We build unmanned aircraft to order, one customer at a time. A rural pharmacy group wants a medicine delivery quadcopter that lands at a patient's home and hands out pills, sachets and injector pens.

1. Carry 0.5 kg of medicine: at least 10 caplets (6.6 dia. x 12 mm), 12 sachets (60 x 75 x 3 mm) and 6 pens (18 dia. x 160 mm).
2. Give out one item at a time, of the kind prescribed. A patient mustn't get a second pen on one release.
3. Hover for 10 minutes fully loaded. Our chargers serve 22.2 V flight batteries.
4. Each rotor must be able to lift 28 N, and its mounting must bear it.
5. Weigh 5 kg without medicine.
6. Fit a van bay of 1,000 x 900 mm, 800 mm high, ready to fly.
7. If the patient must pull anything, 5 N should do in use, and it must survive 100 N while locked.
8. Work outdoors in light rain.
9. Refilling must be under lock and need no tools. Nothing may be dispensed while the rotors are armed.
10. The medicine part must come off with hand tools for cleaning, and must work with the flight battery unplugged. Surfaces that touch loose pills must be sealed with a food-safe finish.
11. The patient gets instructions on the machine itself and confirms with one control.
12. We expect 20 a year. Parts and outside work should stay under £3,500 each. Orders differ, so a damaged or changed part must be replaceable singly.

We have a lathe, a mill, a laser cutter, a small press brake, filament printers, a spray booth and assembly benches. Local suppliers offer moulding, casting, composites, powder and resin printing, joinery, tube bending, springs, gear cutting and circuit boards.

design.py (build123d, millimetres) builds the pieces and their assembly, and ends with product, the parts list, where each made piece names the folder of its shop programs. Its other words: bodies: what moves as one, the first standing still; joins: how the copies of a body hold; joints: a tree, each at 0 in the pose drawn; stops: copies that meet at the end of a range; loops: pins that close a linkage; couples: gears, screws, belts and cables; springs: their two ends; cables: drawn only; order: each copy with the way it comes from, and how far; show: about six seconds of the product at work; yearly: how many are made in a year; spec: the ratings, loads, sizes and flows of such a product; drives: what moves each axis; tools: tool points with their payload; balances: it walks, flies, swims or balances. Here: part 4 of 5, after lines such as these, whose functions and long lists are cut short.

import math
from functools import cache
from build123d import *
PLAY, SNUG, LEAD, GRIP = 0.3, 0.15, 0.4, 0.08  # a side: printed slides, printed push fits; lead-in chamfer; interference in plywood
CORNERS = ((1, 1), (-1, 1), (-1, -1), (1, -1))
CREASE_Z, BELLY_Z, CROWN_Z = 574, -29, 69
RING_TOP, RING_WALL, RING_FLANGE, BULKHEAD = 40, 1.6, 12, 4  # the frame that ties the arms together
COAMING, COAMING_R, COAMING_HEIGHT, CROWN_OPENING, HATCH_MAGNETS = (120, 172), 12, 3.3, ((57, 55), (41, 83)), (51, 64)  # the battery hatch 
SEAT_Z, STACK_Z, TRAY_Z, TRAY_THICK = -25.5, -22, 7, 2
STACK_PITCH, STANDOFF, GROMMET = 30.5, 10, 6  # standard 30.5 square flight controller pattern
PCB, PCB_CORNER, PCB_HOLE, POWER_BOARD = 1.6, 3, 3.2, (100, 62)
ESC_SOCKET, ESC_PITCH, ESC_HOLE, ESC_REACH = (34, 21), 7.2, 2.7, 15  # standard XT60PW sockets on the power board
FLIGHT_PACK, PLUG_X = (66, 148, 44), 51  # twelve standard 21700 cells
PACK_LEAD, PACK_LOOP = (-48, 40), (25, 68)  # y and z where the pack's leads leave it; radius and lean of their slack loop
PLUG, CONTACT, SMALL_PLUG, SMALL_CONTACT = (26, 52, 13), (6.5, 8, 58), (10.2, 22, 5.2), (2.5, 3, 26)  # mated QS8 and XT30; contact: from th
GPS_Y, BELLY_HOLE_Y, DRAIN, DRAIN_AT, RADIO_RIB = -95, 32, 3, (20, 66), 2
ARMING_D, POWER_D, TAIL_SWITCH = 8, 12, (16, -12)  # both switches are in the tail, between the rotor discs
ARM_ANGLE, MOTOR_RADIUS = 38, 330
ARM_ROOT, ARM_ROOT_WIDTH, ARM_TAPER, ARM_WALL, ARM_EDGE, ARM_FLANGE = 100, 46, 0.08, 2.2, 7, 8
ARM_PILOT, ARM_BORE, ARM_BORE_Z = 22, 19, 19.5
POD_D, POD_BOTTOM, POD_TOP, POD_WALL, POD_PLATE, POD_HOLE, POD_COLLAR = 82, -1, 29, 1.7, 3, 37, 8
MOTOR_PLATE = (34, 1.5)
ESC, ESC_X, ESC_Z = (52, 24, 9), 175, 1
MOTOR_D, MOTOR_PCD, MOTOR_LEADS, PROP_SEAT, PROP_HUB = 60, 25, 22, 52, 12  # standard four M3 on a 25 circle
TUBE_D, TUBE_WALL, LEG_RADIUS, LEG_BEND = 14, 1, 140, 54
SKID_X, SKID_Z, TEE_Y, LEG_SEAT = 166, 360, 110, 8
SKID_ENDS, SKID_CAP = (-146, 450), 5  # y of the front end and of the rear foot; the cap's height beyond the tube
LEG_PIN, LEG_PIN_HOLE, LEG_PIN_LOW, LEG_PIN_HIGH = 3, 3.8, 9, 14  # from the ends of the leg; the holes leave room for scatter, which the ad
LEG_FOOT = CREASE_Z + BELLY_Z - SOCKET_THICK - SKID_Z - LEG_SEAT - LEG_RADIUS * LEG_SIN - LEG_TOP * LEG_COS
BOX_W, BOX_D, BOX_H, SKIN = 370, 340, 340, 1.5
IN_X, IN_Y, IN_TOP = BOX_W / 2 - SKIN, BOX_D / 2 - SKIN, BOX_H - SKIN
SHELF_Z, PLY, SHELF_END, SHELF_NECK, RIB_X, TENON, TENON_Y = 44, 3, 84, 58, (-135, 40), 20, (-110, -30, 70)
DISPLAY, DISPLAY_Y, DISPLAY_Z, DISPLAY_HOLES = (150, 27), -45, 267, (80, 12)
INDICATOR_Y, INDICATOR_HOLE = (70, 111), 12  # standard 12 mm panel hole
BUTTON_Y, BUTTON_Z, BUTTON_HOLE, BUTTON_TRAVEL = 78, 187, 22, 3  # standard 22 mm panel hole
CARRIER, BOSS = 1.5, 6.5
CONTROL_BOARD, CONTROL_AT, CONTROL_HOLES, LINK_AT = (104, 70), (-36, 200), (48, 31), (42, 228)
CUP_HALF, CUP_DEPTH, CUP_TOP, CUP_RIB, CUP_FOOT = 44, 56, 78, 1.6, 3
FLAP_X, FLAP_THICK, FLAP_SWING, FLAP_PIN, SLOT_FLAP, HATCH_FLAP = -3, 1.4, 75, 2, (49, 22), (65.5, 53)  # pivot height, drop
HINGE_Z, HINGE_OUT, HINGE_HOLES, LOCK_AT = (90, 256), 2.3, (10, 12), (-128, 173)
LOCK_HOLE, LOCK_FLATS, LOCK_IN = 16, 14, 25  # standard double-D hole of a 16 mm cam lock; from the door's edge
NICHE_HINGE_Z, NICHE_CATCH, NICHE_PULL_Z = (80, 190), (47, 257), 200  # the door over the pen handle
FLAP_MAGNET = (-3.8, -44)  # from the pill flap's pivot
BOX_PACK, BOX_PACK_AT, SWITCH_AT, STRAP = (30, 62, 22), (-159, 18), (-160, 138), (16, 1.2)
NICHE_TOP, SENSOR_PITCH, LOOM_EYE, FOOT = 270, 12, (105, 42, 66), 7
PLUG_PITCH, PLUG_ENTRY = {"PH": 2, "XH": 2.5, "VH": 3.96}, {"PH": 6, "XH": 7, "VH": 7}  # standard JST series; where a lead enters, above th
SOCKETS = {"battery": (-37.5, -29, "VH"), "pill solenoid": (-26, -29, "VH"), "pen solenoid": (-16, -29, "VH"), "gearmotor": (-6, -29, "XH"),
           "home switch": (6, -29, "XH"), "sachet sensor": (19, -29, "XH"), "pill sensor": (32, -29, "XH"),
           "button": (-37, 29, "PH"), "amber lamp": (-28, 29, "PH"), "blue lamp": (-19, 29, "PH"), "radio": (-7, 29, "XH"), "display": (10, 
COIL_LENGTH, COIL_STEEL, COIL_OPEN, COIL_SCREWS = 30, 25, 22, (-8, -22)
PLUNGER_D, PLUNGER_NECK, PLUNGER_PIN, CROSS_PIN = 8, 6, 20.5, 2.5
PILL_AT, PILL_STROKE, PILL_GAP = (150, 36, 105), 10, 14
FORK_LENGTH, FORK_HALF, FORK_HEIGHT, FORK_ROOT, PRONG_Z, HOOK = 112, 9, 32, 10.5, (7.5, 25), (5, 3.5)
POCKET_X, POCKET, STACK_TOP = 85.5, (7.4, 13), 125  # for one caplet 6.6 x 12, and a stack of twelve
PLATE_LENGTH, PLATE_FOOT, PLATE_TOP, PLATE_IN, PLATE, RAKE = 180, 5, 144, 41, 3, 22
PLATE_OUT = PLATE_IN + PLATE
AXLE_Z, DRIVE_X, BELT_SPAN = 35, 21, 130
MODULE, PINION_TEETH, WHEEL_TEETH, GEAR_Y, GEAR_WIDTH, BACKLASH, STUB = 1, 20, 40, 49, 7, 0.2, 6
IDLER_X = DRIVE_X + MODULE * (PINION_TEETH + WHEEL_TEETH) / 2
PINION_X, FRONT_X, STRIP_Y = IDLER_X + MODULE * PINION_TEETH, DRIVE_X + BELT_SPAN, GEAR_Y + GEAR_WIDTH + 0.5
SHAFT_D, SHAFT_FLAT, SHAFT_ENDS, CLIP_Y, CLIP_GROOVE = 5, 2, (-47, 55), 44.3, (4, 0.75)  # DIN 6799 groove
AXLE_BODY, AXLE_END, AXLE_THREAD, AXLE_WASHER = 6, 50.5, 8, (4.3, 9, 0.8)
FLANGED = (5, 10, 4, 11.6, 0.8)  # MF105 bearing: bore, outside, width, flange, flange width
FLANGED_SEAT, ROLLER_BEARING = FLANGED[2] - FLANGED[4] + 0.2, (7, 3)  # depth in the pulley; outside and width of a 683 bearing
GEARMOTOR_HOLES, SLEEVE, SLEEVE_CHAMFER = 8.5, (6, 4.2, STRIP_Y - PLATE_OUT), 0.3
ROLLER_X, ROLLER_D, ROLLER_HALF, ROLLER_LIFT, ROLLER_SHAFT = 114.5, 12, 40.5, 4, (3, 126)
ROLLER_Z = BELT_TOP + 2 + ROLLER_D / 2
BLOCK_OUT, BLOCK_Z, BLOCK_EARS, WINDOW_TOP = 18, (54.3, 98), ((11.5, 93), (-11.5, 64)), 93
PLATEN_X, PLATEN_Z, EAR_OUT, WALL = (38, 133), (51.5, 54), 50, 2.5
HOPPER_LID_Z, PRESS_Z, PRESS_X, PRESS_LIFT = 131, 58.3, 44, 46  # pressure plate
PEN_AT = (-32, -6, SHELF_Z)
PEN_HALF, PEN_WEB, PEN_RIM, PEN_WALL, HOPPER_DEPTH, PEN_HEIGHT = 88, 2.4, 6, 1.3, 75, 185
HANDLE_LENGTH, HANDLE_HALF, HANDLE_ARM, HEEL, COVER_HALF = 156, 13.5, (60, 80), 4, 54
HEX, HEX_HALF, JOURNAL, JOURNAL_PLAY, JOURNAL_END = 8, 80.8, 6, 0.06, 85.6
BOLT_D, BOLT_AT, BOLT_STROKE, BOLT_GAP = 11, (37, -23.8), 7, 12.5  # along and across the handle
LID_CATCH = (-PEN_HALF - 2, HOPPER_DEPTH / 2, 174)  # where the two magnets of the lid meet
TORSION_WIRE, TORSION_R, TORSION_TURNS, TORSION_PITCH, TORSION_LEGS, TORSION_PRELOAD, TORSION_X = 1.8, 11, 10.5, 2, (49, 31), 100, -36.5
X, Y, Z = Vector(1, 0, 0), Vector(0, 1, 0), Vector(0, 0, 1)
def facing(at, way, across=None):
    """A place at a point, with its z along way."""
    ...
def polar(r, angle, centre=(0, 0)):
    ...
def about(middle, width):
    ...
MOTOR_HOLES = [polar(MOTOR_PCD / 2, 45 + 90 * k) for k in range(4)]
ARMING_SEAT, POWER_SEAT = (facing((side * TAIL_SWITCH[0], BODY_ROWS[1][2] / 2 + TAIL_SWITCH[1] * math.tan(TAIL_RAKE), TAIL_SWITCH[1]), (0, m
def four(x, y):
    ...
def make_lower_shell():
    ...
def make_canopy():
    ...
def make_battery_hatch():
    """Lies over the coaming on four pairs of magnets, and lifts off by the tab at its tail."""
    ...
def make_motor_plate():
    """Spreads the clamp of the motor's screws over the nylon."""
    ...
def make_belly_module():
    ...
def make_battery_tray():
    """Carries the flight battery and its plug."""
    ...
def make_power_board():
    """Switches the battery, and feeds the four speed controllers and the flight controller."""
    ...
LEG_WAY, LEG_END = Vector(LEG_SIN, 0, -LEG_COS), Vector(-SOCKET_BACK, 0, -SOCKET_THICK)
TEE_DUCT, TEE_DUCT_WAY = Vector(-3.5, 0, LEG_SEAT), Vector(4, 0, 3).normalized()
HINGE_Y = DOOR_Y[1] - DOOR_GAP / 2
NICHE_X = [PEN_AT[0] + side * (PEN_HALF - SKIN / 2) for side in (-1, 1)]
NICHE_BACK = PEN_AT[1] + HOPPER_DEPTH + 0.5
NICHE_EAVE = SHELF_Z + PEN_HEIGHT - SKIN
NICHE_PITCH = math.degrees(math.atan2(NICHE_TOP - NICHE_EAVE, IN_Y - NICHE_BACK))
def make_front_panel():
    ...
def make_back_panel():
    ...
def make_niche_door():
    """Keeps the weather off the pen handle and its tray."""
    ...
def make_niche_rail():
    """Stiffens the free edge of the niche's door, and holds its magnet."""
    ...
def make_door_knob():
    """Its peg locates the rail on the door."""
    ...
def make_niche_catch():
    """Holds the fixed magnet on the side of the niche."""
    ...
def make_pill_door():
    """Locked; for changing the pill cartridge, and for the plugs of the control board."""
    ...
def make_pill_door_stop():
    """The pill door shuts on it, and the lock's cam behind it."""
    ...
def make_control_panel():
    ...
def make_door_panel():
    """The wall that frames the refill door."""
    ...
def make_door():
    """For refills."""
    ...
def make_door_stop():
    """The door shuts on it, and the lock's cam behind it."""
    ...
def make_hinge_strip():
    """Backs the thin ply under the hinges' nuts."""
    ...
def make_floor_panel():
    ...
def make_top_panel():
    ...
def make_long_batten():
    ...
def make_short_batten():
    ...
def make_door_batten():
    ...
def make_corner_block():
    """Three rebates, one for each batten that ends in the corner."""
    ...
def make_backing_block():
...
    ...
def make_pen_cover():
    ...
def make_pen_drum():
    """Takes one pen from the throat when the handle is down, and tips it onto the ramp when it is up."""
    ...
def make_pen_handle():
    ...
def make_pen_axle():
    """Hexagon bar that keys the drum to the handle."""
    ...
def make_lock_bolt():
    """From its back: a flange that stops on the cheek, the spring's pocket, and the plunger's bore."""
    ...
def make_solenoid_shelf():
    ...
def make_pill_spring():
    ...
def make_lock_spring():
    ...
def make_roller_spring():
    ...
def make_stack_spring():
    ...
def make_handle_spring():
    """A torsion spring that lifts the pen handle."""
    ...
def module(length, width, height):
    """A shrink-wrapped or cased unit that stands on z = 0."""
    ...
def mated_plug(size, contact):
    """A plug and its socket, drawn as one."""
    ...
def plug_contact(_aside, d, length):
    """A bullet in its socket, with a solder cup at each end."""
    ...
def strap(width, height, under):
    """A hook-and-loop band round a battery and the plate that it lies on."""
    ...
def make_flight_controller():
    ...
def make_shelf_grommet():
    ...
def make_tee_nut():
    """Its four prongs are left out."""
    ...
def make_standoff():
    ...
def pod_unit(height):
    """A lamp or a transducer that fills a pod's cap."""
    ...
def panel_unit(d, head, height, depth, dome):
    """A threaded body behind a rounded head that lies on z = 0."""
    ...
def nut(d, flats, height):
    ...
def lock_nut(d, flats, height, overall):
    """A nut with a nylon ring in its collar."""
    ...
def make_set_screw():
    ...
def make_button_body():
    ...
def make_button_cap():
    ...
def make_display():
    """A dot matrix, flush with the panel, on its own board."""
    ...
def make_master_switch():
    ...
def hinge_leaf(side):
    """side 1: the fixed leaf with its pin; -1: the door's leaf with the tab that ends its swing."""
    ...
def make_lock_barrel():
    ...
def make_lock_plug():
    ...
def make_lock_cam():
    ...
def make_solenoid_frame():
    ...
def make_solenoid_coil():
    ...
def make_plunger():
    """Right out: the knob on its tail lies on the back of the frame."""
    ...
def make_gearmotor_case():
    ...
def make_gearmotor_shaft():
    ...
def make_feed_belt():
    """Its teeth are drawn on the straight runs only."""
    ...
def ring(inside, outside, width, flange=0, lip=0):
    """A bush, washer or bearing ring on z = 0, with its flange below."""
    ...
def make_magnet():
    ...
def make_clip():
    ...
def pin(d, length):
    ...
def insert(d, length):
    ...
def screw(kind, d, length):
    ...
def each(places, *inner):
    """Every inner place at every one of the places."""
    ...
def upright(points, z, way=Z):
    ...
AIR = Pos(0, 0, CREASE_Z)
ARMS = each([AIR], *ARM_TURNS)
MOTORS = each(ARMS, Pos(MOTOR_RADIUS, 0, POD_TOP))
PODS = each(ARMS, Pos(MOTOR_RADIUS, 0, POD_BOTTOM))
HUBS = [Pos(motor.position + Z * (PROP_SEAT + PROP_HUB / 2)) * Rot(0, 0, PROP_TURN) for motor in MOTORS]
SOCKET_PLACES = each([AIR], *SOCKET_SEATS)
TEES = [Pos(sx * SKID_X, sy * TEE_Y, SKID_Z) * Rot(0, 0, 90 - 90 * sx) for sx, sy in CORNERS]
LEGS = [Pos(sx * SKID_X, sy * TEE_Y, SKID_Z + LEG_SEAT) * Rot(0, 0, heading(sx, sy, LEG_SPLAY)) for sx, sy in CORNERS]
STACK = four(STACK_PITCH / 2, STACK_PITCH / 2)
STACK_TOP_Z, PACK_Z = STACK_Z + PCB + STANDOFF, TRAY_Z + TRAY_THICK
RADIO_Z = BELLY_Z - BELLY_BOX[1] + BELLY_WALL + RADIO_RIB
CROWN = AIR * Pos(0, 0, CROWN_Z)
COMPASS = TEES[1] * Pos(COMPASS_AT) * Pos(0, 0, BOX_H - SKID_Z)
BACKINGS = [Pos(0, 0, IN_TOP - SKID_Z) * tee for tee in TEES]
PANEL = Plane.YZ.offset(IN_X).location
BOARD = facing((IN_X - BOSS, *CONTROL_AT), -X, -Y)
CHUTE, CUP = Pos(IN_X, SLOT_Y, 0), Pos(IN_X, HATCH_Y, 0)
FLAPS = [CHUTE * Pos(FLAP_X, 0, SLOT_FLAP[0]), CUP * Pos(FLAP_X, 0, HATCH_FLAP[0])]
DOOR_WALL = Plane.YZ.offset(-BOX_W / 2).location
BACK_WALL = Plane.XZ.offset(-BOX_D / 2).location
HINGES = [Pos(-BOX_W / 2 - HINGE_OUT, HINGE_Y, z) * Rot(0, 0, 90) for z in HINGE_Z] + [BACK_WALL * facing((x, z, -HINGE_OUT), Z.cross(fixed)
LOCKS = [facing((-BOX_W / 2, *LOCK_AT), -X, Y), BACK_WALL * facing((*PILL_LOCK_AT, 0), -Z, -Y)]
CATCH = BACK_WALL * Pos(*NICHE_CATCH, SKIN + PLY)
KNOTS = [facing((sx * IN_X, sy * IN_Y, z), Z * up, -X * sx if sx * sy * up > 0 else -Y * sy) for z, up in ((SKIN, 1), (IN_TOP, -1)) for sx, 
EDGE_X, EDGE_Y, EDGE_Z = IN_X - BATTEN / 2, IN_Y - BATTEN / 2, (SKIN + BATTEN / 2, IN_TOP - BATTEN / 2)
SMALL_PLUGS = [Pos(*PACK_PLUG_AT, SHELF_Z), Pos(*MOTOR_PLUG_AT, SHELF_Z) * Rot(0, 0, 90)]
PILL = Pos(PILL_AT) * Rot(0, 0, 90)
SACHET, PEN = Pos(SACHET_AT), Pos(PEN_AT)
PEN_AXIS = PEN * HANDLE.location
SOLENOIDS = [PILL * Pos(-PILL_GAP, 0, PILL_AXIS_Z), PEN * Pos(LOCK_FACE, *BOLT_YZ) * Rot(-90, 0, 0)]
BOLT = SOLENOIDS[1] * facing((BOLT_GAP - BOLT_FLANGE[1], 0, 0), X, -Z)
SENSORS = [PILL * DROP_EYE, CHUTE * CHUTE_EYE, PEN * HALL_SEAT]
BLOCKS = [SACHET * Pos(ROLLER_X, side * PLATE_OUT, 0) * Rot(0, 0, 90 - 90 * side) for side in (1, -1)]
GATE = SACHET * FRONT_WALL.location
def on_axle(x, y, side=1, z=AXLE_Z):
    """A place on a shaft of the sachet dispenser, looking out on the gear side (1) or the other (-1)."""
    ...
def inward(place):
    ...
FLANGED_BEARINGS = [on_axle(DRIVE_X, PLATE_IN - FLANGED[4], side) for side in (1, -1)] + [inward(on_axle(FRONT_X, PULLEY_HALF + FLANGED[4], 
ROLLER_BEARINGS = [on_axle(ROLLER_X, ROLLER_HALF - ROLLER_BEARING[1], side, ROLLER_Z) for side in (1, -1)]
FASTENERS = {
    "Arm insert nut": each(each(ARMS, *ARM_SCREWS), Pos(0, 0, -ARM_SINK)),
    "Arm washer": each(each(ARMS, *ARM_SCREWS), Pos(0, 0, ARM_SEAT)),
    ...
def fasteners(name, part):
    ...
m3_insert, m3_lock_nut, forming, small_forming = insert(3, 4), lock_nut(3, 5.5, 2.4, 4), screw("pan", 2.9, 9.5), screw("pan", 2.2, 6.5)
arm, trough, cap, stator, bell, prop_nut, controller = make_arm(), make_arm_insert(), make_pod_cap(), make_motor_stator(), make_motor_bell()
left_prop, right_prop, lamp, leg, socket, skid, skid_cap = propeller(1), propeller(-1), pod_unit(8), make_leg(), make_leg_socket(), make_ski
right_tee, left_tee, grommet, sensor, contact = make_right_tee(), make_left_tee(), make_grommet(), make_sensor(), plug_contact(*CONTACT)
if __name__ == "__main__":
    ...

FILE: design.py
    knot, backing, left_backing, bearer = make_corner_block(), make_backing_block(), make_left_backing_block(), make_bearer()
    rib, niche_side, motor_plate = make_shelf_rib(), make_niche_side(), make_motor_plate()
    long_batten, short_batten, door_batten, fixed_leaf, moving_leaf = make_long_batten(), make_short_batten(), make_door_batten(), hinge_leaf(1), hinge_leaf(-1)
    frame, winding, plunger, indicator = make_solenoid_frame(), make_solenoid_coil(), make_plunger(), panel_unit(INDICATOR_HOLE, 18, 2.5, 12, 2)
    side_plate, spring_block, slider, roller_spring, clip = make_side_plate(), make_spring_block(), make_roller_slider(), make_roller_spring(), make_clip()
    flanged_outer, flanged_inner, small_outer, small_inner = ring(7, *FLANGED[1:]), ring(FLANGED[0], 6.8, FLANGED[2]), ring(4.6, *ROLLER_BEARING), ring(ROLLER_SHAFT[0], 4.3, ROLLER_BEARING[1])
    bush, magnet, hinge_strip, shelf_grommet = ring(JOURNAL, JOURNAL + 2, 5, 12, 1), make_magnet(), make_hinge_strip(), make_shelf_grommet()
    barrel, lock_plug, cam = make_lock_barrel(), make_lock_plug(), make_lock_cam()
    small_plug, small_contact = mated_plug(SMALL_PLUG, SMALL_CONTACT), plug_contact(*SMALL_CONTACT)
    assembly = Compound(children=[
        Pos(0, 0, 0) * make_floor_panel(),  # Floor panel-1
        Plane.XZ.offset(IN_Y).location * make_front_panel(),  # Front panel-1
        BACK_WALL * make_back_panel(),  # Back panel-1
        PANEL * make_control_panel(),  # Control panel-1
        DOOR_WALL * make_door_panel(),  # Door panel-1
        Pos(0, 0, IN_TOP) * make_top_panel(),  # Top panel-1
        *[place * knot for place in KNOTS],  # Corner block
        *[facing((0, side * EDGE_Y, z), X, Y) * long_batten for z in EDGE_Z for side in (1, -1)],  # Long batten
        *[facing((side * EDGE_X, 0, z), Y, X) * short_batten for z in EDGE_Z for side in (1, -1)],  # Short batten
        *[Pos(x, y, BOX_H / 2) * short_batten for x, y in four(EDGE_X, EDGE_Y)],  # Short batten
        *[place * backing for place in BACKINGS[::2]],  # Backing block

        *[place * left_backing for place in BACKINGS[1::2]],  # Left backing block
        *[Pos(0, 0, IN_TOP) * Plane.XZ.offset(side * TEE_Y - PLY / 2).location * bearer for side in (-1, 1)],  # Bearer
        Pos(0, 0, SHELF_Z - PLY) * make_shelf(),  # Shelf-1
        *[Plane.YZ.offset(x - PLY / 2).location * rib for x in RIB_X],  # Shelf rib
        *[Plane.YZ.offset(x - SKIN / 2).location * niche_side for x in NICHE_X],  # Niche side
        Pos(PEN_AT[0], NICHE_BACK, NICHE_EAVE) * Rot(NICHE_PITCH, 0, 0) * make_niche_roof(),  # Niche roof-1
        DOOR_WALL * make_door(),  # Door-1
        DOOR_WALL * Pos(0, 0, SKIN) * make_door_stop(),  # Door stop-1
        *[Pos(-EDGE_X, y, LOCK_AT[1]) * door_batten for y in (LOCK_AT[0] + 18, HINGE_Y - 22)],  # Door batten
        *[DOOR_WALL * Pos(HINGE_Y + side * HINGE_HOLES[0], 0, SKIN) * hinge_strip for side in (-1, 1)],  # Hinge strip
        *[place * fixed_leaf for place in HINGES],  # Hinge leaf
        *[place * moving_leaf for place in HINGES],  # Hinge flap
        *fasteners("Hinge screw", screw("button", 3, 10)),  # Hinge screw
        *fasteners("Hinge nut", m3_lock_nut),  # Hinge nut
        BACK_WALL * make_niche_door(),  # Niche door-1
        BACK_WALL * Pos(0, 0, SKIN) * make_niche_rail(),  # Niche rail-1
        BACK_WALL * facing((NICHE_CATCH[0], NICHE_PULL_Z, 0), -Z) * make_door_knob(),  # Door knob-1
        CATCH * make_niche_catch(),  # Niche catch-1
        *[place * magnet for place in (CATCH, inward(CATCH))],  # Niche magnet
        BACK_WALL * make_pill_door(),  # Pill door-1
        BACK_WALL * Pos(0, 0, SKIN) * make_pill_door_stop(),  # Pill door stop-1
        *fasteners("Back hinge screw", screw("button", 3, 8)),  # Back hinge screw
        *[place * barrel for place in LOCKS],  # Lock barrel
        *[place * lock_plug for place in LOCKS],  # Lock plug
        *[place * cam for place in LOCKS],  # Lock cam
        *fasteners("Lock nut", nut(LOCK_HOLE, 19, 2.5)),  # Lock nut
        *fasteners("Cam washer", ring(3.2, 7, 0.5)),  # Cam washer
        *fasteners("Cam screw", screw("button", 3, 8)),  # Cam screw
        CHUTE * make_sachet_chute(),  # Sachet chute-1
        CHUTE * make_outlet_tray(),  # Outlet tray-1
        CUP * make_pill_cup(),  # Pill cup-1
        FLAPS[0] * make_sachet_flap(),  # Sachet flap-1
        FLAPS[1] * make_pill_flap(),  # Pill flap-1
        *[place * magnet for place in (CUP * facing(CUP_MAGNET, Y), FLAPS[1] * facing((FLAP_MAGNET[0], CUP_HALF - PLAY, FLAP_MAGNET[1]), -Y))],  # Flap magnet
        *fasteners("Flap pin", pin(FLAP_PIN, 10)),  # Flap pin
        *fasteners("Tee nut", make_tee_nut()),  # Tee nut
        *fasteners("Shelf screw", screw("button", 3, 12)),  # Shelf screw
        *fasteners("Sill screw", screw("countersunk", 3, 12)),  # Sill screw
        *[Pos(x, y, SHELF_Z - PLY) * shelf_grommet for x, y in CABLE_HOLES],  # Shelf grommet
        *[place * small_plug for place in SMALL_PLUGS],  # Small plug
        *[place * facing((side * SMALL_CONTACT[0], 0, SMALL_PLUG[2] / 2), Y) * small_contact for place in SMALL_PLUGS for side in (1, -1)],  # Small contact
        PANEL * make_panel_carrier(),  # Panel carrier-1
        PANEL * Pos(DISPLAY_Y, DISPLAY_Z) * make_display(),  # Display-1
        *fasteners("Display screw", small_forming),  # Display screw
        PANEL * Pos(INDICATOR_Y[0], DISPLAY_Z, SKIN) * indicator,  # Blue lamp-1
        PANEL * Pos(INDICATOR_Y[1], DISPLAY_Z, SKIN) * indicator,  # Amber lamp-1
        *fasteners("Indicator nut", nut(INDICATOR_HOLE, 17, 5)),  # Indicator nut
        PANEL * Pos(BUTTON_Y, BUTTON_Z, SKIN) * make_button_body(),  # Button body-1
        PANEL * Pos(BUTTON_Y, BUTTON_Z, SKIN) * make_button_cap(),  # Button cap-1
        *fasteners("Button nut", nut(BUTTON_HOLE, 27, 5)),  # Button nut
        BOARD * make_control_board(),  # Control board-1
        *fasteners("Board insert nut", m3_insert),  # Board insert nut
        *fasteners("Board screw", screw("button", 3, 6)),  # Board screw
        PANEL * facing((*LINK_AT, -CARRIER), -Z, X) * module(28, 14, 5),  # Box radio-1
        Pos(*BOX_PACK_AT, SHELF_Z) * module(*BOX_PACK),  # Box battery-1
        Pos(*BOX_PACK_AT, SHELF_Z) * strap(BOX_PACK[0], BOX_PACK[2], PLY),  # Box strap-1
        Pos(*SWITCH_AT, SHELF_Z) * make_master_switch(),  # Master switch-1
        *[place * sensor for place in SENSORS[:2]],  # Outlet sensor
        SENSORS[2] * sensor,  # Home switch-1
        *fasteners("Sensor screw", small_forming),  # Sensor screw

        PILL * make_pill_bracket(),  # Pill bracket-1
        PILL * make_pill_body(),  # Pill body-1
        PILL * make_pill_slide(),  # Pill slide-1
        PILL * make_pill_guard(),  # Pill guard-1
        PILL * Pos(POCKET_X, 0, 0) * make_pill_cartridge(),  # Pill cartridge-1
        PILL * Pos(POCKET_X, 0, DECK) * make_pill_follower(),  # Pill follower-1
        PILL * Pos(POCKET_X, 0, STACK_TOP) * make_pill_cap(),  # Pill cap-1
        *[place * frame for place in SOLENOIDS],  # Solenoid frame
        *[place * winding for place in SOLENOIDS],  # Solenoid coil
        SOLENOIDS[0] * plunger,  # Plunger-1
        SOLENOIDS[1] * Pos(BOLT_STROKE - PILL_STROKE, 0, 0) * plunger,  # Plunger-2
        SOLENOIDS[0] * Rot(0, 90, 0) * make_pill_spring(),  # Pill spring-1
        *fasteners("Slide pin", pin(CROSS_PIN, 2 * FORK_HALF)),  # Slide pin
        *fasteners("Solenoid screw", screw("button", 3, 6)),  # Solenoid screw
        *fasteners("Pill body screw", forming),  # Pill body screw
        *fasteners("Guard screw", screw("button", 3, 12)),  # Guard screw
        *fasteners("Guard nut", m3_lock_nut),  # Guard nut
        *fasteners("Bracket screw", forming),  # Bracket screw

        SACHET * make_sachet_rails(),  # Sachet rails-1
        SACHET * make_sachet_base(),  # Sachet base-1
        *[SACHET * Plane.XZ.offset(y).location * side_plate for y in (-PLATE_OUT, PLATE_IN)],  # Side plate
        SACHET * Pos(0, 0, PLATEN_Z[0]) * make_platen(),  # Platen-1
        GATE * make_front_wall(),  # Front wall-1
        GATE * Pos(0, 0, -WALL) * make_sachet_gate(),  # Sachet gate-1
        GATE * Pos(0, 0, -WALL) * RETARD_SEAT * make_retard_pad(),  # Retard pad-1
        SACHET * facing((HOPPER_BACK, 0, PLATE_TOP), X, -Z) * make_back_wall(),  # Back wall-1
        SACHET * Pos(0, 0, HOPPER_LID_Z) * make_hopper_lid(),  # Hopper lid-1
        SACHET * Pos(0, 0, PRESS_Z) * make_pressure_plate(),  # Pressure plate-1
        SACHET * Pos(PRESS_X, 0, PRESS_Z + 2) * make_stack_spring(),  # Stack spring-1
        on_axle(PINION_X, PLATE_IN) * make_gearmotor_case(),  # Gearmotor case-1
        on_axle(PINION_X, PLATE_IN) * make_gearmotor_shaft(),  # Gearmotor shaft-1
        on_axle(PINION_X, GEAR_Y) * make_pinion(),  # Pinion-1
        on_axle(IDLER_X, GEAR_Y) * Rot(0, 0, 180 / PINION_TEETH) * make_idler_gear(),  # Idler gear-1
        on_axle(DRIVE_X, GEAR_Y) * make_feed_wheel(),  # Feed wheel-1
        on_axle(IDLER_X, PLATE_OUT) * make_idler_sleeve(),  # Idler sleeve-1
        on_axle(IDLER_X, STRIP_Y) * make_gear_strip(),  # Gear strip-1
        on_axle(DRIVE_X, 0) * make_drive_shaft(),  # Drive shaft-1
        on_axle(DRIVE_X, 0) * make_drive_pulley(),  # Drive pulley-1
        *[on_axle(DRIVE_X, CLIP_Y, side) * clip for side in (1, -1)],  # Shaft clip
        on_axle(FRONT_X, 0) * make_front_axle(),  # Front axle-1
        on_axle(FRONT_X, 0) * make_front_pulley(),  # Front pulley-1
        on_axle(DRIVE_X + BELT_SPAN / 2, 0) * make_feed_belt(),  # Feed belt-1
        *[place * flanged_outer for place in FLANGED_BEARINGS],  # Bearing outer ring
        *[place * flanged_inner for place in FLANGED_BEARINGS],  # Bearing inner ring
        on_axle(ROLLER_X, 0, 1, ROLLER_Z) * make_separator_roller(),  # Separator roller-1
        on_axle(ROLLER_X, 0, 1, ROLLER_Z) * make_separator_shaft(),  # Separator shaft-1
        *[place * small_outer for place in ROLLER_BEARINGS],  # Roller outer ring
        *[place * small_inner for place in ROLLER_BEARINGS],  # Roller inner ring
        *[place * spring_block for place in BLOCKS],  # Spring block
        *[place * Pos(0, 0, ROLLER_Z) * slider for place in BLOCKS],  # Roller slider
        *[place * Pos(0, BLOCK_OUT / 2, ROLLER_Z + 5) * roller_spring for place in BLOCKS],  # Roller spring
        *fasteners("Gearmotor screw", screw("button", 3, 6)),  # Gearmotor screw
        *fasteners("Idler bolt", screw("cap", 4, 25)),  # Idler bolt
        *fasteners("Set screw", make_set_screw()),  # Set screw
        *fasteners("Axle washer", ring(*AXLE_WASHER)),  # Axle washer
        *fasteners("Axle nut", lock_nut(4, 7, 3.2, 5)),  # Axle nut
        *fasteners("Base screw", screw("button", 3, 10)),  # Base screw
        *fasteners("Base nut", m3_lock_nut),  # Base nut
        *fasteners("Block screw", forming),  # Block screw
        *fasteners("Feeder insert nut", m3_insert),  # Feeder insert nut
        *fasteners("Lift screw", screw("button", 3, 20)),  # Lift screw
        *fasteners("Gate washer", ring(3.2, 7, 0.5)),  # Gate washer
        *fasteners("Gate screw", screw("button", 3, 8)),  # Gate screw
        *fasteners("Latch screw", screw("cap", 3, 12)),  # Latch screw

        PEN * make_pen_housing(),  # Pen housing-1
        PEN * make_lock_cheek(),  # Lock cheek-1
        PEN * make_pen_lid(),  # Pen lid-1
        PEN * make_solenoid_shelf(),  # Solenoid shelf-1
        PEN_AXIS * make_pen_cover(),  # Pen cover-1
        PEN_AXIS * make_pen_drum(),  # Pen drum-1
        PEN_AXIS * make_pen_handle(),  # Pen handle-1
        PEN_AXIS * make_pen_axle(),  # Pen axle-1
        PEN_AXIS * Pos(0, 0, TORSION_X) * make_handle_spring(),  # Handle spring-1
        *[PEN_AXIS * Pos(x, y, -HANDLE_ARM[1]) * magnet for x, y in HOME_MAGNETS],  # Home magnet
        *[PEN * facing(LID_CATCH, X * side) * magnet for side in (1, -1)],  # Lid magnet
        *[PEN_AXIS * facing((0, 0, side * (PEN_HALF - PEN_RIM - 1)), Z * side) * bush for side in (1, -1)],  # Pen bush
        BOLT * make_lock_bolt(),  # Lock bolt-1
        SOLENOIDS[1] * Rot(0, 90, 0) * make_lock_spring(),  # Lock spring-1
        *fasteners("Bolt pin", pin(CROSS_PIN, 10)),  # Bolt pin
        *fasteners("Cheek screw", forming),  # Cheek screw
        *fasteners("Lock insert nut", m3_insert),  # Lock insert nut
        *fasteners("Lock shelf screw", screw("countersunk", 3, 8)),  # Lock shelf screw

        AIR * make_lower_shell(),  # Lower shell-1
        AIR * make_canopy(),  # Canopy-1
        CROWN * make_battery_hatch(),  # Battery hatch-1
        *[place * magnet for up in (-Z, Z) for place in each([CROWN], *upright(four(*HATCH_MAGNETS), 0, up))],  # Hatch magnet
        AIR * Pos(0, 0, BELLY_Z) * make_belly_module(),  # Belly module-1
        *[place * arm for place in ARMS],  # Arm
        *[place * trough for place in ARMS],  # Arm insert
        *[place * Pos(ESC_X, 0, ESC_Z) * controller for place in ARMS],  # Speed controller
        *[place * cap for place in PODS],  # Pod cap
        *[PODS[k] * lamp for k in (0, 2, 3)],  # Navigation lamp
        PODS[1] * pod_unit(12),  # Height sensor-1
        *[place * stator for place in MOTORS],  # Motor stator
        *[place * Pos(0, 0, -POD_PLATE - MOTOR_PLATE[1]) * motor_plate for place in MOTORS],  # Motor plate
        *[place * bell for place in MOTORS],  # Motor bell
        *[place * left_prop for place in HUBS[::2]],  # Propeller CCW
        *[place * right_prop for place in HUBS[1::2]],  # Propeller CW
        *[place * Pos(0, 0, PROP_HUB / 2) * prop_nut for place in HUBS],  # Propeller nut
        *[place * socket for place in SOCKET_PLACES],  # Leg socket
        *[place * leg for place in LEGS],  # Leg
        *[place * right_tee for place in TEES[::2]],  # Right tee
        *[place * left_tee for place in TEES[1::2]],  # Left tee
        *[facing((side * SKID_X, SKID_ENDS[0], SKID_Z), Y, Z) * skid for side in (1, -1)],  # Skid
        *[(facing((sx * SKID_X, SKID_ENDS[1], SKID_CAP), -Z) if sy > 0 else facing((sx * SKID_X, SKID_ENDS[0], SKID_Z), -Y)) * skid_cap for sx, sy in CORNERS],  # Skid cap
        AIR * Pos(0, 0, STACK_Z) * make_power_board(),  # Power board-1
        AIR * Pos(0, 0, STACK_TOP_Z + (GROMMET - PCB) / 2) * make_flight_controller(),  # Flight controller-1
        *[AIR * Pos(x, y, STACK_TOP_Z) * grommet for x, y in STACK],  # Grommet
        AIR * Pos(0, 0, TRAY_Z) * make_battery_tray(),  # Battery tray-1
        AIR * Pos(0, 0, PACK_Z) * module(*FLIGHT_PACK),  # Flight battery-1
        AIR * Pos(0, 0, PACK_Z) * strap(FLIGHT_PACK[0], FLIGHT_PACK[2], TRAY_THICK),  # Flight strap-1
        AIR * Pos(PLUG_X, 0, PACK_Z) * mated_plug(PLUG, CONTACT),  # Main plug-1
        *[AIR * facing((PLUG_X + side * CONTACT[0], 0, PACK_Z + PLUG[2] / 2), Y) * contact for side in (1, -1)],  # Plug contact
        AIR * Pos(0, GPS_Y - 2, RING_TOP) * module(24, 22, 8),  # Satellite receiver-1
        AIR * Pos(-16, -6, RADIO_Z) * module(26, 48, 10),  # Telemetry radio-1
        AIR * Pos(18, -6, RADIO_Z) * module(16, 30, 6),  # Command receiver-1
        COMPASS * module(11, 14, 4),  # Compass-1
        AIR * POWER_SEAT * panel_unit(POWER_D, 14, 2, 20, 1),  # Power switch-1
        *fasteners("Power nut", nut(POWER_D, 14, 2.5)),  # Power nut
        AIR * ARMING_SEAT * panel_unit(ARMING_D, 11, 2.5, 12, 1),  # Arming switch-1
        *fasteners("Arming nut", nut(ARMING_D, 10, 3)),  # Arming nut
        *fasteners("Arm insert nut", insert(3, 6)),  # Arm insert nut
        *fasteners("Arm washer", ring(3.2, 7, 0.5)),  # Arm washer
        *fasteners("Arm screw", screw("cap", 3, 12)),  # Arm screw
        *fasteners("Motor screw", screw("cap", 3, 10)),  # Motor screw
        *fasteners("Trough screw", forming),  # Trough screw
        *fasteners("Shell insert nut", m3_insert),  # Shell insert nut
        *fasteners("Canopy screw", screw("cap", 3, 8)),  # Canopy screw
        *fasteners("Belly screw", forming),  # Belly screw
        *fasteners("Tray screw", forming),  # Tray screw
        *fasteners("Standoff", make_standoff()),  # Standoff
        *fasteners("Stack screw", screw("button", 3, 12)),  # Stack screw
        *fasteners("Socket insert nut", m3_insert),  # Socket insert nut
        *fasteners("Socket screw", screw("cap", 3, 8)),  # Socket screw
        *fasteners("Leg pin", pin(LEG_PIN, 20)),  # Leg pin
        *fasteners("Post insert nut", insert(4, 6)),  # Post insert nut
        *fasteners("Post screw", screw("button", 4, 16)),  # Post screw
    ])


# Lists of the product

ORANGE, SLATE, GREY, BLACK = "#f2a114 plastic", "#34454b plastic", "#7b868a plastic", "#232426 plastic"
BLUE, YELLOW, IVORY, TUBE_GREY = "#0d4788 plastic", "#c7a521 plastic", "#e8decd paint", "#4b5d62 paint"
MOTOR = "outrunner motor 5010, 400 rpm/V, 22.2 V 30 A, with two shielded ball bearings"
SOLENOID = "open-frame pull solenoid 12 V 3 A, 10 % duty, 5 N at the start of its 10 mm stroke"
GEARMOTOR = "geared DC motor 25 mm, 12 V 0.4 A, 60 rpm, 0.25 N m"
MAIN_PLUG, INLINE_PLUG = "QS8 anti-spark plug and socket, 150 A", "XT30 plug and socket, 15 A"
BUTTON, CAM_LOCK, HINGE = "push button 22 mm, 24 V 1 A, with return spring", "cam lock 16 mm, quarter turn, with detent", "stainless hinge 30 x 36 with 110 degree stop"
FLANGED_NAME = "flanged ball bearing MF105ZZ 5 x 10 x 4"


def made(material, finish, *pieces):
    return {name: {"folder": name.lower().replace(" ", "_"), "material": material, "finish": finish} for name in pieces}


def standard(name, *pieces):
    return {piece: {"bought": name} for piece in pieces}


def unit(name, finish, grams, material=None, **more):
    return {"bought": name, "finish": finish, "grams": grams, **({"material": material} if material else {}), **more}


def thread(male, d, pitch, start, end):
    return {"male": male, "d": d, "pitch": pitch, "from": list(start), "to": list(end)}


def copies(piece, *numbers):
    return [f"{piece}-{n}" for n in numbers or range(1, len(FASTENERS[piece]) + 1)]


def share(piece, k, count):
    """The numbers of the k-th set of so many copies."""
    return copies(piece, *range(count * (k - 1) + 1, count * k + 1))


def joined(how, host, *guests):
    return [[guest, host, how] for guest in guests]


def at(place, x=0, y=0, z=0):
    return [round(v, 3) for v in (place * Pos(x, y, z)).position]


def way(place, x=0, y=0, z=1):
    return [round(v, 5) for v in (place * Pos(x, y, z)).position - place.position]


def put(names, toward=None, travel=30, **more):
    return {"put": [names] if isinstance(names, str) else names, **({"from": list(toward), "travel": travel} if toward is not None else {}), **more}


def drive(names, travel=20):
    """Fasteners go in along their own axes, those that point one way in one step."""
    steps = {}
    for name in names:
        piece, _, n = name.rpartition("-")
        steps.setdefault(tuple(way(FASTENERS[piece][int(n) - 1])), []).append(name)
    return [put(some, toward, travel) for toward, some in steps.items()]


def group(name, *steps):
    return {"group": name, "steps": list(steps)}


def hinge(name, on, place, axis=(0, 0, 1), **more):
    return {"name": name, "type": "hinge", "on": on, "moves": name, "at": at(place), "axis": list(axis), **more}


def slide(name, on, place, axis, low, high, **more):
    return {"name": name, "type": "slide", "on": on, "moves": name, "at": at(place), "axis": list(axis), "range": [low, high], **more}


def stop(joint, value, *between):
    return {"joint": joint, "at": value, "between": list(between)}


def spring(copy, place, length, seat, moving):
    return {"copy": copy, "from": [seat, at(place)], "to": [moving, at(place, z=length)]}


def cable(d, colour, first, last, *points):
    """A lead through points, which leaves along first and arrives along last."""
    points = [Vector(*p) for p in points]
    ways = [Vector(*first), *((b - a).normalized() + (c - b).normalized() for a, b, c in zip(points, points[1:], points[2:])), Vector(*last)]
    return {"d": d, "finish": f"{colour} rubber", "through": [["frame", [round(v, 2) for v in p], [round(v, 3) for v in w.normalized()]] for p, w in zip(points, ways)]}


def arm_cables(arm, sx, sy):
    """Three phases, supply, throttle signal and the pod's lamp or sensor."""
    def on(*points):
        return [at(arm, *p) for p in points]

    back, root, (near, far) = way(arm, -1, 0, 0), ARM_ROOT + ARM_FLANGE, about(ESC_X, ESC[0])
    leads = [cable(2.8, "black", -Z, back, *on((MOTOR_RADIUS - MOTOR_LEADS, y, POD_TOP), (MOTOR_RADIUS - MOTOR_LEADS - 3, y, 19), (MOTOR_RADIUS - POD_D / 2 + 1, y, 11), (245, 1.5 * y, 8), (far, 2 * y, 6))) for y in (-3, 0, 3)]
    for colour, pole in (("red", 1), ("black", -1)):
        side, mouth = pole * sy, Vector(sx * (ESC_SOCKET[0] + ESC_REACH), sy * ESC_SOCKET[1] + pole * sx * ESC_PITCH / 2, STACK_Z + PCB + 4)
        leads.append(cable(3.4, colour, back, -X * sx, *on((near, 6 * side, 6), (128, 5 * side, 7), (root, 4.5 * side, ARM_BORE_Z - 2.5), (ARM_ROOT - 8, 4 * side, ARM_BORE_Z - 1)),
                           *(at(AIR, *(mouth + (sx * x, sy * y, z))) for x, y, z in ((19, 22, 26), (28, 8, 11), (16, 0, 0), (0, 0, 0)))))
    leads.append(cable(1.5, "white", back, -X * sx, *on((near, 0, 8), (128, 0, 10), (root + 2, 0, ARM_BORE_Z + 3), (ARM_ROOT - 8, 0, ARM_BORE_Z + 4), (72, 0, 4)), at(AIR, sx * 36, sy * 16, -3), at(AIR, sx * 20, sy * 7, -5)))
    leads.append(cable(1.5, "grey", Z, -Y * sy, *on((MOTOR_RADIUS - 6, 0, POD_BOTTOM + (12 if (sx, sy) == CORNERS[1] else 8)), (MOTOR_RADIUS - 13, 4, 18), (MOTOR_RADIUS - POD_D / 2 + 1, 6, 16), (200, 0, 19), (root + 4, 0, ARM_BORE_Z + 6), (ARM_ROOT - 8, 0, ARM_BORE_Z + 6), (80, 0, 5), (60, 0, -1)),
                       at(AIR, sx * 16, sy * 36, -4), at(AIR, sx * 7, sy * 20, -5)))
    return leads


def compass_cable():
    """Up the inside of a leg, past both its pins."""
    tee, leg, socket = TEES[1], LEGS[1], SOCKET_PLACES[1]
    bow = [polar(LEG_RADIUS - 3.5, LEG_BEND * k / 3, (-LEG_RADIUS, LEG_FOOT)) for k in range(4)]
    return cable(1.8, "grey", Z, -Y, at(COMPASS, z=4), at(tee, -16.5, 0, -6), *(at(tee, *(TEE_DUCT - TEE_DUCT_WAY * back)) for back in (10, 6, 2)), at(leg, -3.2, 0, 4), at(leg, -3.5, 0, LEG_PIN_LOW),
                 *(at(leg, x, 0, z) for x, z in bow), at(socket, 6.2, 0, -19), at(socket, -1.6, 0, -8), at(socket, -2, 0, 2), *(at(AIR, *p) for p in ((-72, 71, -14), (-66, 58, -11), (-36, 44, -9), (-10, 32, -7), (-5, 20, -5))))


def air_cable(d, colour, first, last, *points):
    return cable(d, colour, first, last, *(at(AIR, *p) for p in points))


def pack_lead(colour, side):
    """Runs along the pack and loops back to the plug, so that the pack lifts out first and leaves the plug free for a hand."""
    (y, z), (radius, lean) = PACK_LEAD, PACK_LOOP
    cup, out = Vector(PLUG_X + CONTACT[0] * side, CONTACT[2] / 2, PACK_Z + PLUG[2] / 2), Rot(0, -lean, 0).x_axis.direction
    loop = [cup + Y * along + out * across for across, along in (polar(radius, turn, (radius, 0)) for turn in range(0, 181, 45))]
    return air_cable(6, colour, X + Y, -Y, (FLIGHT_PACK[0] / 2, y - 6 * side, z), *loop)


def to_board(d, colour, socket, first, *points, aside=0):
    """A lead that ends in its keyed plug on the control board, so many pitches from the plug's middle."""
    x, y, series = SOCKETS[socket]
    x += aside * PLUG_PITCH[series]
    return cable(d, colour, first, X, *points, at(BOARD, x, y + math.copysign(5, y), 20), at(BOARD, x, y, PCB + PLUG_ENTRY[series]))

def cores(socket, across, first, start, *points, colours=("red", "black")):
    """Single cores side by side, each to its own pin; at their start they lie apart along across."""
    places = [k - (len(colours) - 1) / 2 for k in range(len(colours))]
    return [to_board(1.3, colour, socket, first, Vector(start) - across * 1.6 * k, *(Vector(p) - Y * 1.6 * k for p in points), aside=k) for colour, k in zip(colours, places)]


def pole(k, side, end):
    """A solder cup of a small plug."""
    return at(SMALL_PLUGS[k], side * SMALL_CONTACT[0], end * SMALL_CONTACT[2] / 2, SMALL_PLUG[2] / 2)


def dive(hole, along, aside):
    """Along the shelf, and in a bow down through a grommet."""
    mouth = Vector(*hole, SHELF_Z) + along.cross(Z) * aside
    return [mouth - along * 7 + Z * 9, mouth + Z * 1.5, mouth - Z * 12]


def loom(k):
    """The k-th way from under the shelf up through the chute's eye."""
    x, y = polar(5, 60 * k, LOOM_EYE)
    return [(x - 18, y + 4, 22), (x, y, LOOM_EYE[2] - 22), (x, y, LOOM_EYE[2] + 10), (x + 8, y - 12, 125), (138, CONTROL_AT[0] + 32 - 11 * k, 152)]


def under_shelf(k):
    return [(RIB_X[0], 50 + 4 * k, 20), (-50, 50 + 4 * k, 18), (RIB_X[1], 48 + 4 * k, 18), *loom(k)]


def arm_steps(k):
    arm, unit_in_cap = ARMS[k - 1], ["Navigation lamp-1", "Height sensor-1", "Navigation lamp-2", "Navigation lamp-3"][k - 1]
    back, out = Vector(way(arm, -1, 0, 0)), Vector(way(arm, 1, 0, 0))
    return [group(f"arm {k}", put(f"Arm-{k}"), *drive(share("Arm insert nut", k, 4)), put([f"Motor stator-{k}", f"Motor bell-{k}"], Z), put(f"Motor plate-{k}", -Z, 40), *drive(share("Motor screw", k, 4), 45),
                  group(f"cap {k}", put(f"Pod cap-{k}"), put(unit_in_cap, Z)), put(f"@cap {k}", -Z),
                  group(f"trough {k}", put(f"Arm insert-{k}"), put(f"Speed controller-{k}", Z)), put(f"@trough {k}", path=[list(back * 6.5), [0, 0, -30]]), *drive([f"Trough screw-{k}"])),
            put(f"@arm {k}", path=[list(out * 4), [0, 0, 70]]), *drive(share("Arm washer", k, 4)), *drive(share("Arm screw", k, 4), 220)]


TEE_NAMES = ["Right tee-1", "Left tee-1", "Right tee-2", "Left tee-2"]
BACKING_NAMES = ["Backing block-1", "Left backing block-1", "Backing block-2", "Left backing block-2"]


def skid_steps(n, *legs):
    steps = [put(f"Skid-{n}")]
    for k in legs:
        rear = CORNERS[k - 1][1] > 0  # both tees slide on from the front, the rear one first
        steps += [put(TEE_NAMES[k - 1], -Y, 290 if rear else 60), put(f"Skid cap-{k}", -Z if rear else -Y),
                  group(f"leg {k}", put(f"Leg socket-{k}"), *drive(share("Socket insert nut", k, 2)), put(f"Leg-{k}", way(SOCKET_PLACES[k - 1], *LEG_WAY), 40), *drive([f"Leg pin-{k}"], 30)),
                  put(f"@leg {k}", Z), *drive([f"Leg pin-{k + 4}"], 30)]
    return [group(f"skid {n}", *steps), put(f"@skid {n}", -Z), *drive([name for k in legs for name in share("Socket screw", k, 2)], 70)]


def plate_steps(k):
    out = Y * (3 - 2 * k)
    return [put(f"Side plate-{k}"), put([f"Bearing outer ring-{k}", f"Bearing inner ring-{k}"], -out),
            group(f"block {k}", put(f"Spring block-{k}"), *drive([f"Feeder insert nut-{k}"]), group(f"slider {k}", put(f"Roller slider-{k}"), put(f"Roller spring-{k}", Z)), put(f"@slider {k}", -out), *drive([f"Lift screw-{k}"], 30)),
            put(f"@block {k}", out), *drive(share("Block screw", k, 2))]


def hinge_steps(k):
    """The k-th hinge goes on its door in the back wall."""
    return [put([f"Hinge leaf-{k}", f"Hinge flap-{k}"], Y), *drive(share("Back hinge screw", k - 2, 4)[2:]), *drive(share("Hinge nut", k, 4)[2:])]


def solenoid(k):
    return put([f"Solenoid frame-{k}", f"Solenoid coil-{k}", f"Plunger-{k}"])


ROTORS = [f"rotor {k}" for k in range(1, 5)]
PROPELLERS = ["Propeller CCW-1", "Propeller CW-1", "Propeller CCW-2", "Propeller CW-2"]
WALLS = {"Front panel-1": (["Long batten-2", "Long batten-4"], (7, 8)), "Back panel-1": (["Long batten-1", "Long batten-3"], (5, 6)),
         "Control panel-1": (["Short batten-1", "Short batten-3"], (5, 8)), "Door panel-1": (["Short batten-2", "Short batten-4"], (6, 7))}
SPIN = 1440

product = {
    "name": "Medicine delivery quadcopter with pill, sachet and pen dispensers",
    "yearly": 20,
    "balances": True,
    "pieces": {
        **made("PA12", ORANGE, "Lower shell", "Canopy", "Battery hatch", "Arm"),
        **made("PA12", SLATE, "Arm insert", "Pod cap", "Belly module", "Battery tray", "Leg socket", "Right tee", "Left tee", "Skid cap", "Sachet chute", "Pill cup", "Sachet flap", "Pill flap"),
        **made("PA12", GREY, "Outlet tray", "Pill bracket", "Corner block", "Panel carrier", "Pill cap", "Pill cartridge", "Pill follower", "Door knob", "Niche catch", "Backing block", "Left backing block"),
        **made("PA12", BLACK, "Idler gear", "Feed wheel", "Drive pulley", "Front pulley", "Spring block", "Roller slider"),
        **made("aluminium 6061-T6", TUBE_GREY, "Leg", "Skid"),
        **made("plywood", IVORY, "Floor panel", "Front panel", "Back panel", "Control panel", "Door panel", "Top panel", "Door", "Niche side", "Niche roof", "Niche door", "Niche rail", "Pill door", "Shelf"),
        **made("plywood", "plywood", "Shelf rib", "Bearer", "Door stop", "Pill door stop", "Hinge strip"),
        **made("spruce", "spruce", "Long batten", "Short batten", "Door batten"),
        **made("PETG", GREY, "Sachet rails"),
        **made("PETG", BLUE, "Pill body", "Side plate", "Platen", "Front wall", "Back wall", "Hopper lid", "Pressure plate", "Pen lid", "Solenoid shelf"),
        **made("PETG", YELLOW, "Pill slide", "Sachet base", "Sachet gate", "Gear strip", "Separator roller", "Pen drum"),
        **made("PA12", BLUE, "Pen housing", "Pen cover", "Lock cheek"),
        **made("PA12", YELLOW, "Pen handle"),
        **made("free-cutting steel 11SMnPb30", "blackened steel", "Pinion"),
        **made("resin", "clear", "Pill guard"),
        **made("foam", "black rubber", "Retard pad"),
        **made("stainless steel 303", "stainless steel", "Drive shaft", "Separator shaft"),
        "Front axle": {"folder": "front_axle", "material": "stainless steel 303", "finish": "stainless steel", "threads": [thread(True, 4, 0.7, (0, 0, side * AXLE_END), (0, 0, side * (AXLE_END - AXLE_THREAD))) for side in (1, -1)]},
        **made("brass C360", "brass", "Idler sleeve", "Lock bolt"),
        **made("aluminium 6061-T6", "aluminium", "Pen axle", "Motor plate"),
        **made("stainless steel 304", "stainless steel", "Pill spring", "Lock spring", "Roller spring", "Stack spring"),
        **made("stainless spring steel 301", "stainless steel", "Handle spring"),
        **made("FR4", "green plastic", "Power board", "Control board"),

        "Motor stator": unit(MOTOR, "#3c4447 paint", 88, "aluminium", threads=[thread(False, 3, 0.5, (x, y, 0), (x, y, 7)) for x, y in MOTOR_HOLES]),
        "Motor bell": unit(MOTOR, "#6d7577 paint", 52, "aluminium", threads=[thread(True, 6, 1, (0, 0, PROP_SEAT + PROP_HUB + 9), (0, 0, PROP_SEAT + PROP_HUB - 3))]),
        "Propeller CCW": unit("carbon propeller 15 x 5, anticlockwise", "#3f9fa6 plastic", 21, "carbon fibre"),
        "Propeller CW": unit("carbon propeller 15 x 5, clockwise", "#3f9fa6 plastic", 21, "carbon fibre"),
        "Propeller nut": unit("self-locking propeller cap nut M6", "#555d60 paint", 9, "aluminium", threads=[thread(False, 6, 1, (0, 0, 0), (0, 0, 11))]),
        "Speed controller": unit("brushless speed controller 40 A, 6S, with an XT60 lead and three bullet sockets", BLACK, 26),
        "Flight controller": unit("flight controller 5 V, 30.5 pattern, with inertial unit and barometer", "#1f4f8a plastic", 12),
        "Grommet": unit("damping grommet M3", "#2a9d8f rubber", 0.2, "silicone"),
        "Standoff": unit("nylon standoff M3 x 10, male and female", BLACK, 0.3, "PA6", threads=[thread(True, 3, 0.5, (0, 0, 0), (0, 0, -6)), thread(False, 3, 0.5, (0, 0, STANDOFF), (0, 0, STANDOFF - 7))]),
        "Flight battery": unit("lithium-ion battery 6S2P 22.2 V 10000 mAh 120 A, with protection board, balance lead and thermistor", "#2c3138 plastic", 870),
        "Flight strap": unit("hook-and-loop battery strap 16 x 300", "#b3261e plastic", 4, "fabric", flexible=True),
        "Main plug": unit(MAIN_PLUG, BLACK, 12),
        "Plug contact": unit(MAIN_PLUG, "brass", 11, "brass"),
        "Small plug": unit(INLINE_PLUG, "#e3c018 plastic", 1),
        "Small contact": unit(INLINE_PLUG, "brass", 0.6, "brass"),
        "Shelf grommet": unit("cable grommet for a 10 hole in 3 sheet, bore 7", "black rubber", 0.5, "rubber"),
        "Tee nut": unit("four-prong tee nut M3 for 3 mm ply", "zinc steel", 0.7, "steel", threads=[thread(False, 3, 0.5, (0, 0, 1), (0, 0, -2.8))]),
        "Satellite receiver": unit("GNSS receiver 5 V with patch antenna", "#c9b79a plastic", 12),
        "Compass": unit("potted three-axis compass 5 V", BLACK, 2),
        "Telemetry radio": unit("telemetry radio 868 MHz 5 V with built-in antenna", BLACK, 16),
        "Command receiver": unit("command receiver 2.4 GHz 5 V with built-in antenna", BLACK, 5),
        "Arming switch": unit("sealed arming push switch 8 mm, 5 V", BLACK, 3, threads=[thread(True, ARMING_D, 0.75, (0, 0, 0), (0, 0, -12))]),
        "Arming nut": unit("panel nut M8 x 0.75", "zinc steel", 0.8, "steel", threads=[thread(False, ARMING_D, 0.75, (0, 0, 0), (0, 0, 3))]),
        "Power switch": unit("sealed latching changeover switch 12 mm, 24 V 1 A", "#a3121a plastic", 6, threads=[thread(True, POWER_D, 0.75, (0, 0, 0), (0, 0, -14))]),
        "Power nut": unit("panel nut M12 x 0.75", "zinc steel", 1.2, "steel", threads=[thread(False, POWER_D, 0.75, (0, 0, 0), (0, 0, 2.5))]),
        "Navigation lamp": unit("LED navigation lamp 5 V 0.3 W, smoked lens", "#26343a plastic", 4),
        "Height sensor": unit("laser height sensor 5 V, 2 degree beam, 12 m", "#26343a plastic", 7),
        "Display": unit("LED dot-matrix display 150 x 27, 5 V 0.4 A, serial", "#20141a plastic", 45),
        "Blue lamp": unit("LED panel indicator 12 mm, 5 V 10 mA, blue", "#8fd3f0 plastic", 4, threads=[thread(True, INDICATOR_HOLE, 1, (0, 0, 0), (0, 0, -12))]),
        "Amber lamp": unit("LED panel indicator 12 mm, 5 V 10 mA, amber behind a smoked lens", "#1b1218 plastic", 4, threads=[thread(True, INDICATOR_HOLE, 1, (0, 0, 0), (0, 0, -12))]),
        "Indicator nut": unit("nylon panel nut M12 x 1", BLACK, 0.8, "PA6", threads=[thread(False, INDICATOR_HOLE, 1, (0, 0, 0), (0, 0, 5))]),
        "Button body": unit(BUTTON, "#1b1218 plastic", 20, threads=[thread(True, BUTTON_HOLE, 1.5, (0, 0, 0), (0, 0, -14))]),
        "Button cap": unit(BUTTON, "#a3121a plastic", 6),
        "Button nut": unit("nylon panel nut M22 x 1.5", BLACK, 2, "PA6", threads=[thread(False, BUTTON_HOLE, 1.5, (0, 0, 0), (0, 0, 5))]),
        "Box radio": unit("serial radio module 868 MHz 5 V with built-in antenna", "#1f4f8a plastic", 3),
        "Box battery": unit("lithium polymer battery 3S 11.1 V 850 mAh, with protection board and thermistor", "#2c3138 plastic", 75),
        "Box strap": unit("hook-and-loop battery strap 16 x 150", "#b3261e plastic", 2, "fabric", flexible=True),
        "Outlet sensor": unit("infrared reflective sensor module 5 V", "#1f4f8a plastic", 2),
        "Home switch": unit("Hall switch module 5 V", "#1f4f8a plastic", 2),
        "Solenoid frame": unit(SOLENOID, "brass", 18, "steel", threads=[thread(False, 3, 0.5, (x, COIL_STEEL / 2, 0), (x, COIL_STEEL / 2 - 2.5, 0)) for x in COIL_SCREWS]),
        "Solenoid coil": unit(SOLENOID, "#0b1f8c plastic", 20),
        "Plunger": unit(SOLENOID, "brass", 15, "steel"),
        "Gearmotor case": unit(GEARMOTOR, "zinc steel", 62, "steel", threads=[thread(False, 3, 0.5, (side * GEARMOTOR_HOLES, 0, 0), (side * GEARMOTOR_HOLES, 0, -5)) for side in (-1, 1)]),
        "Gearmotor shaft": unit(GEARMOTOR, "steel", 1.9, "steel"),
        "Feed belt": unit("toothed belt T5 x 390, 50 wide, with a friction back", "#2b2d2e rubber", 45, "rubber"),
        "Bearing outer ring": unit(FLANGED_NAME, "steel", 0.9, "steel"),
        "Bearing inner ring": unit(FLANGED_NAME, "steel", 0.5, "steel"),
        "Pen bush": unit("flanged sintered bronze bush 6 x 8 x 5", "brass", 1, "sintered bronze"),
        "Hinge leaf": unit(HINGE, "stainless steel", 5, "stainless steel"),
        "Hinge flap": unit(HINGE, "stainless steel", 4, "stainless steel"),
        "Lock barrel": unit(CAM_LOCK, "chrome", 8, "zinc", threads=[thread(True, LOCK_HOLE, 1, (0, 0, 0), (0, 0, -9))]),
        "Lock plug": unit(CAM_LOCK, "chrome", 5, "zinc", threads=[thread(False, 3, 0.5, (0, 0, -11), (0, 0, -2.8))]),
        "Lock cam": unit("cranked cam 30 for a cam lock", "zinc steel", 6, "steel"),
        "Lock nut": unit("panel nut M16 x 1", "zinc steel", 2, "steel", threads=[thread(False, LOCK_HOLE, 1, (0, 0, 0), (0, 0, 2.5))]),
        **standard("SWITCH rocker", "Master switch"),
        **standard("BEARING 683", "Roller outer ring", "Roller inner ring"),
        **standard("MAGNET 6x3", "Home magnet", "Lid magnet", "Hatch magnet", "Niche magnet", "Flap magnet"),
        **standard("DIN6799 4", "Shaft clip"),
        **standard("INSERT M3x6", "Arm insert nut"),
        **standard("INSERT M3x4", "Shell insert nut", "Socket insert nut", "Board insert nut", "Feeder insert nut", "Lock insert nut"),
        **standard("INSERT M4x6", "Post insert nut"),
        **standard("TAPPING 2.9x9.5", "Trough screw", "Belly screw", "Tray screw", "Pill body screw", "Bracket screw", "Block screw", "Cheek screw"),
        **standard("TAPPING 2.2x6.5", "Display screw", "Sensor screw"),
        # The metric screws of the aircraft, the post, latch, lift and set screws have a thread-locking patch, which their names leave out
        **standard("ISO4026 M3x4", "Set screw"),
        **standard("ISO4762 M3x8", "Canopy screw", "Socket screw"),
        **standard("ISO4762 M3x10", "Motor screw"),
        **standard("ISO4762 M3x12", "Arm screw", "Latch screw"),
        **standard("ISO4762 M4x25", "Idler bolt"),
        **standard("ISO7380 M3x6", "Board screw", "Solenoid screw", "Gearmotor screw"),
        **standard("ISO7380 M3x8", "Cam screw", "Gate screw", "Back hinge screw"),
        **standard("ISO7380 M3x10", "Base screw", "Hinge screw"),
        **standard("ISO7380 M3x12", "Stack screw", "Shelf screw", "Guard screw"),
        **standard("ISO7380 M3x20", "Lift screw"),
        **standard("ISO7380 M4x16", "Post screw"),
        **standard("ISO10642 M3x8", "Lock shelf screw"),
        **standard("ISO10642 M3x12", "Sill screw"),
        **standard("ISO10511 M3", "Hinge nut", "Base nut", "Guard nut"),
        **standard("ISO10511 M4", "Axle nut"),
        **standard("ISO7089 M3", "Gate washer", "Cam washer", "Arm washer"),
        **standard("ISO7089 M4", "Axle washer"),
        **standard("ISO2338 2x10", "Flap pin"),
        **standard("ISO2338 2.5x10", "Bolt pin"),
        **standard("ISO2338 2.5x18", "Slide pin"),
        **standard("ISO2338 3x20", "Leg pin"),
    },
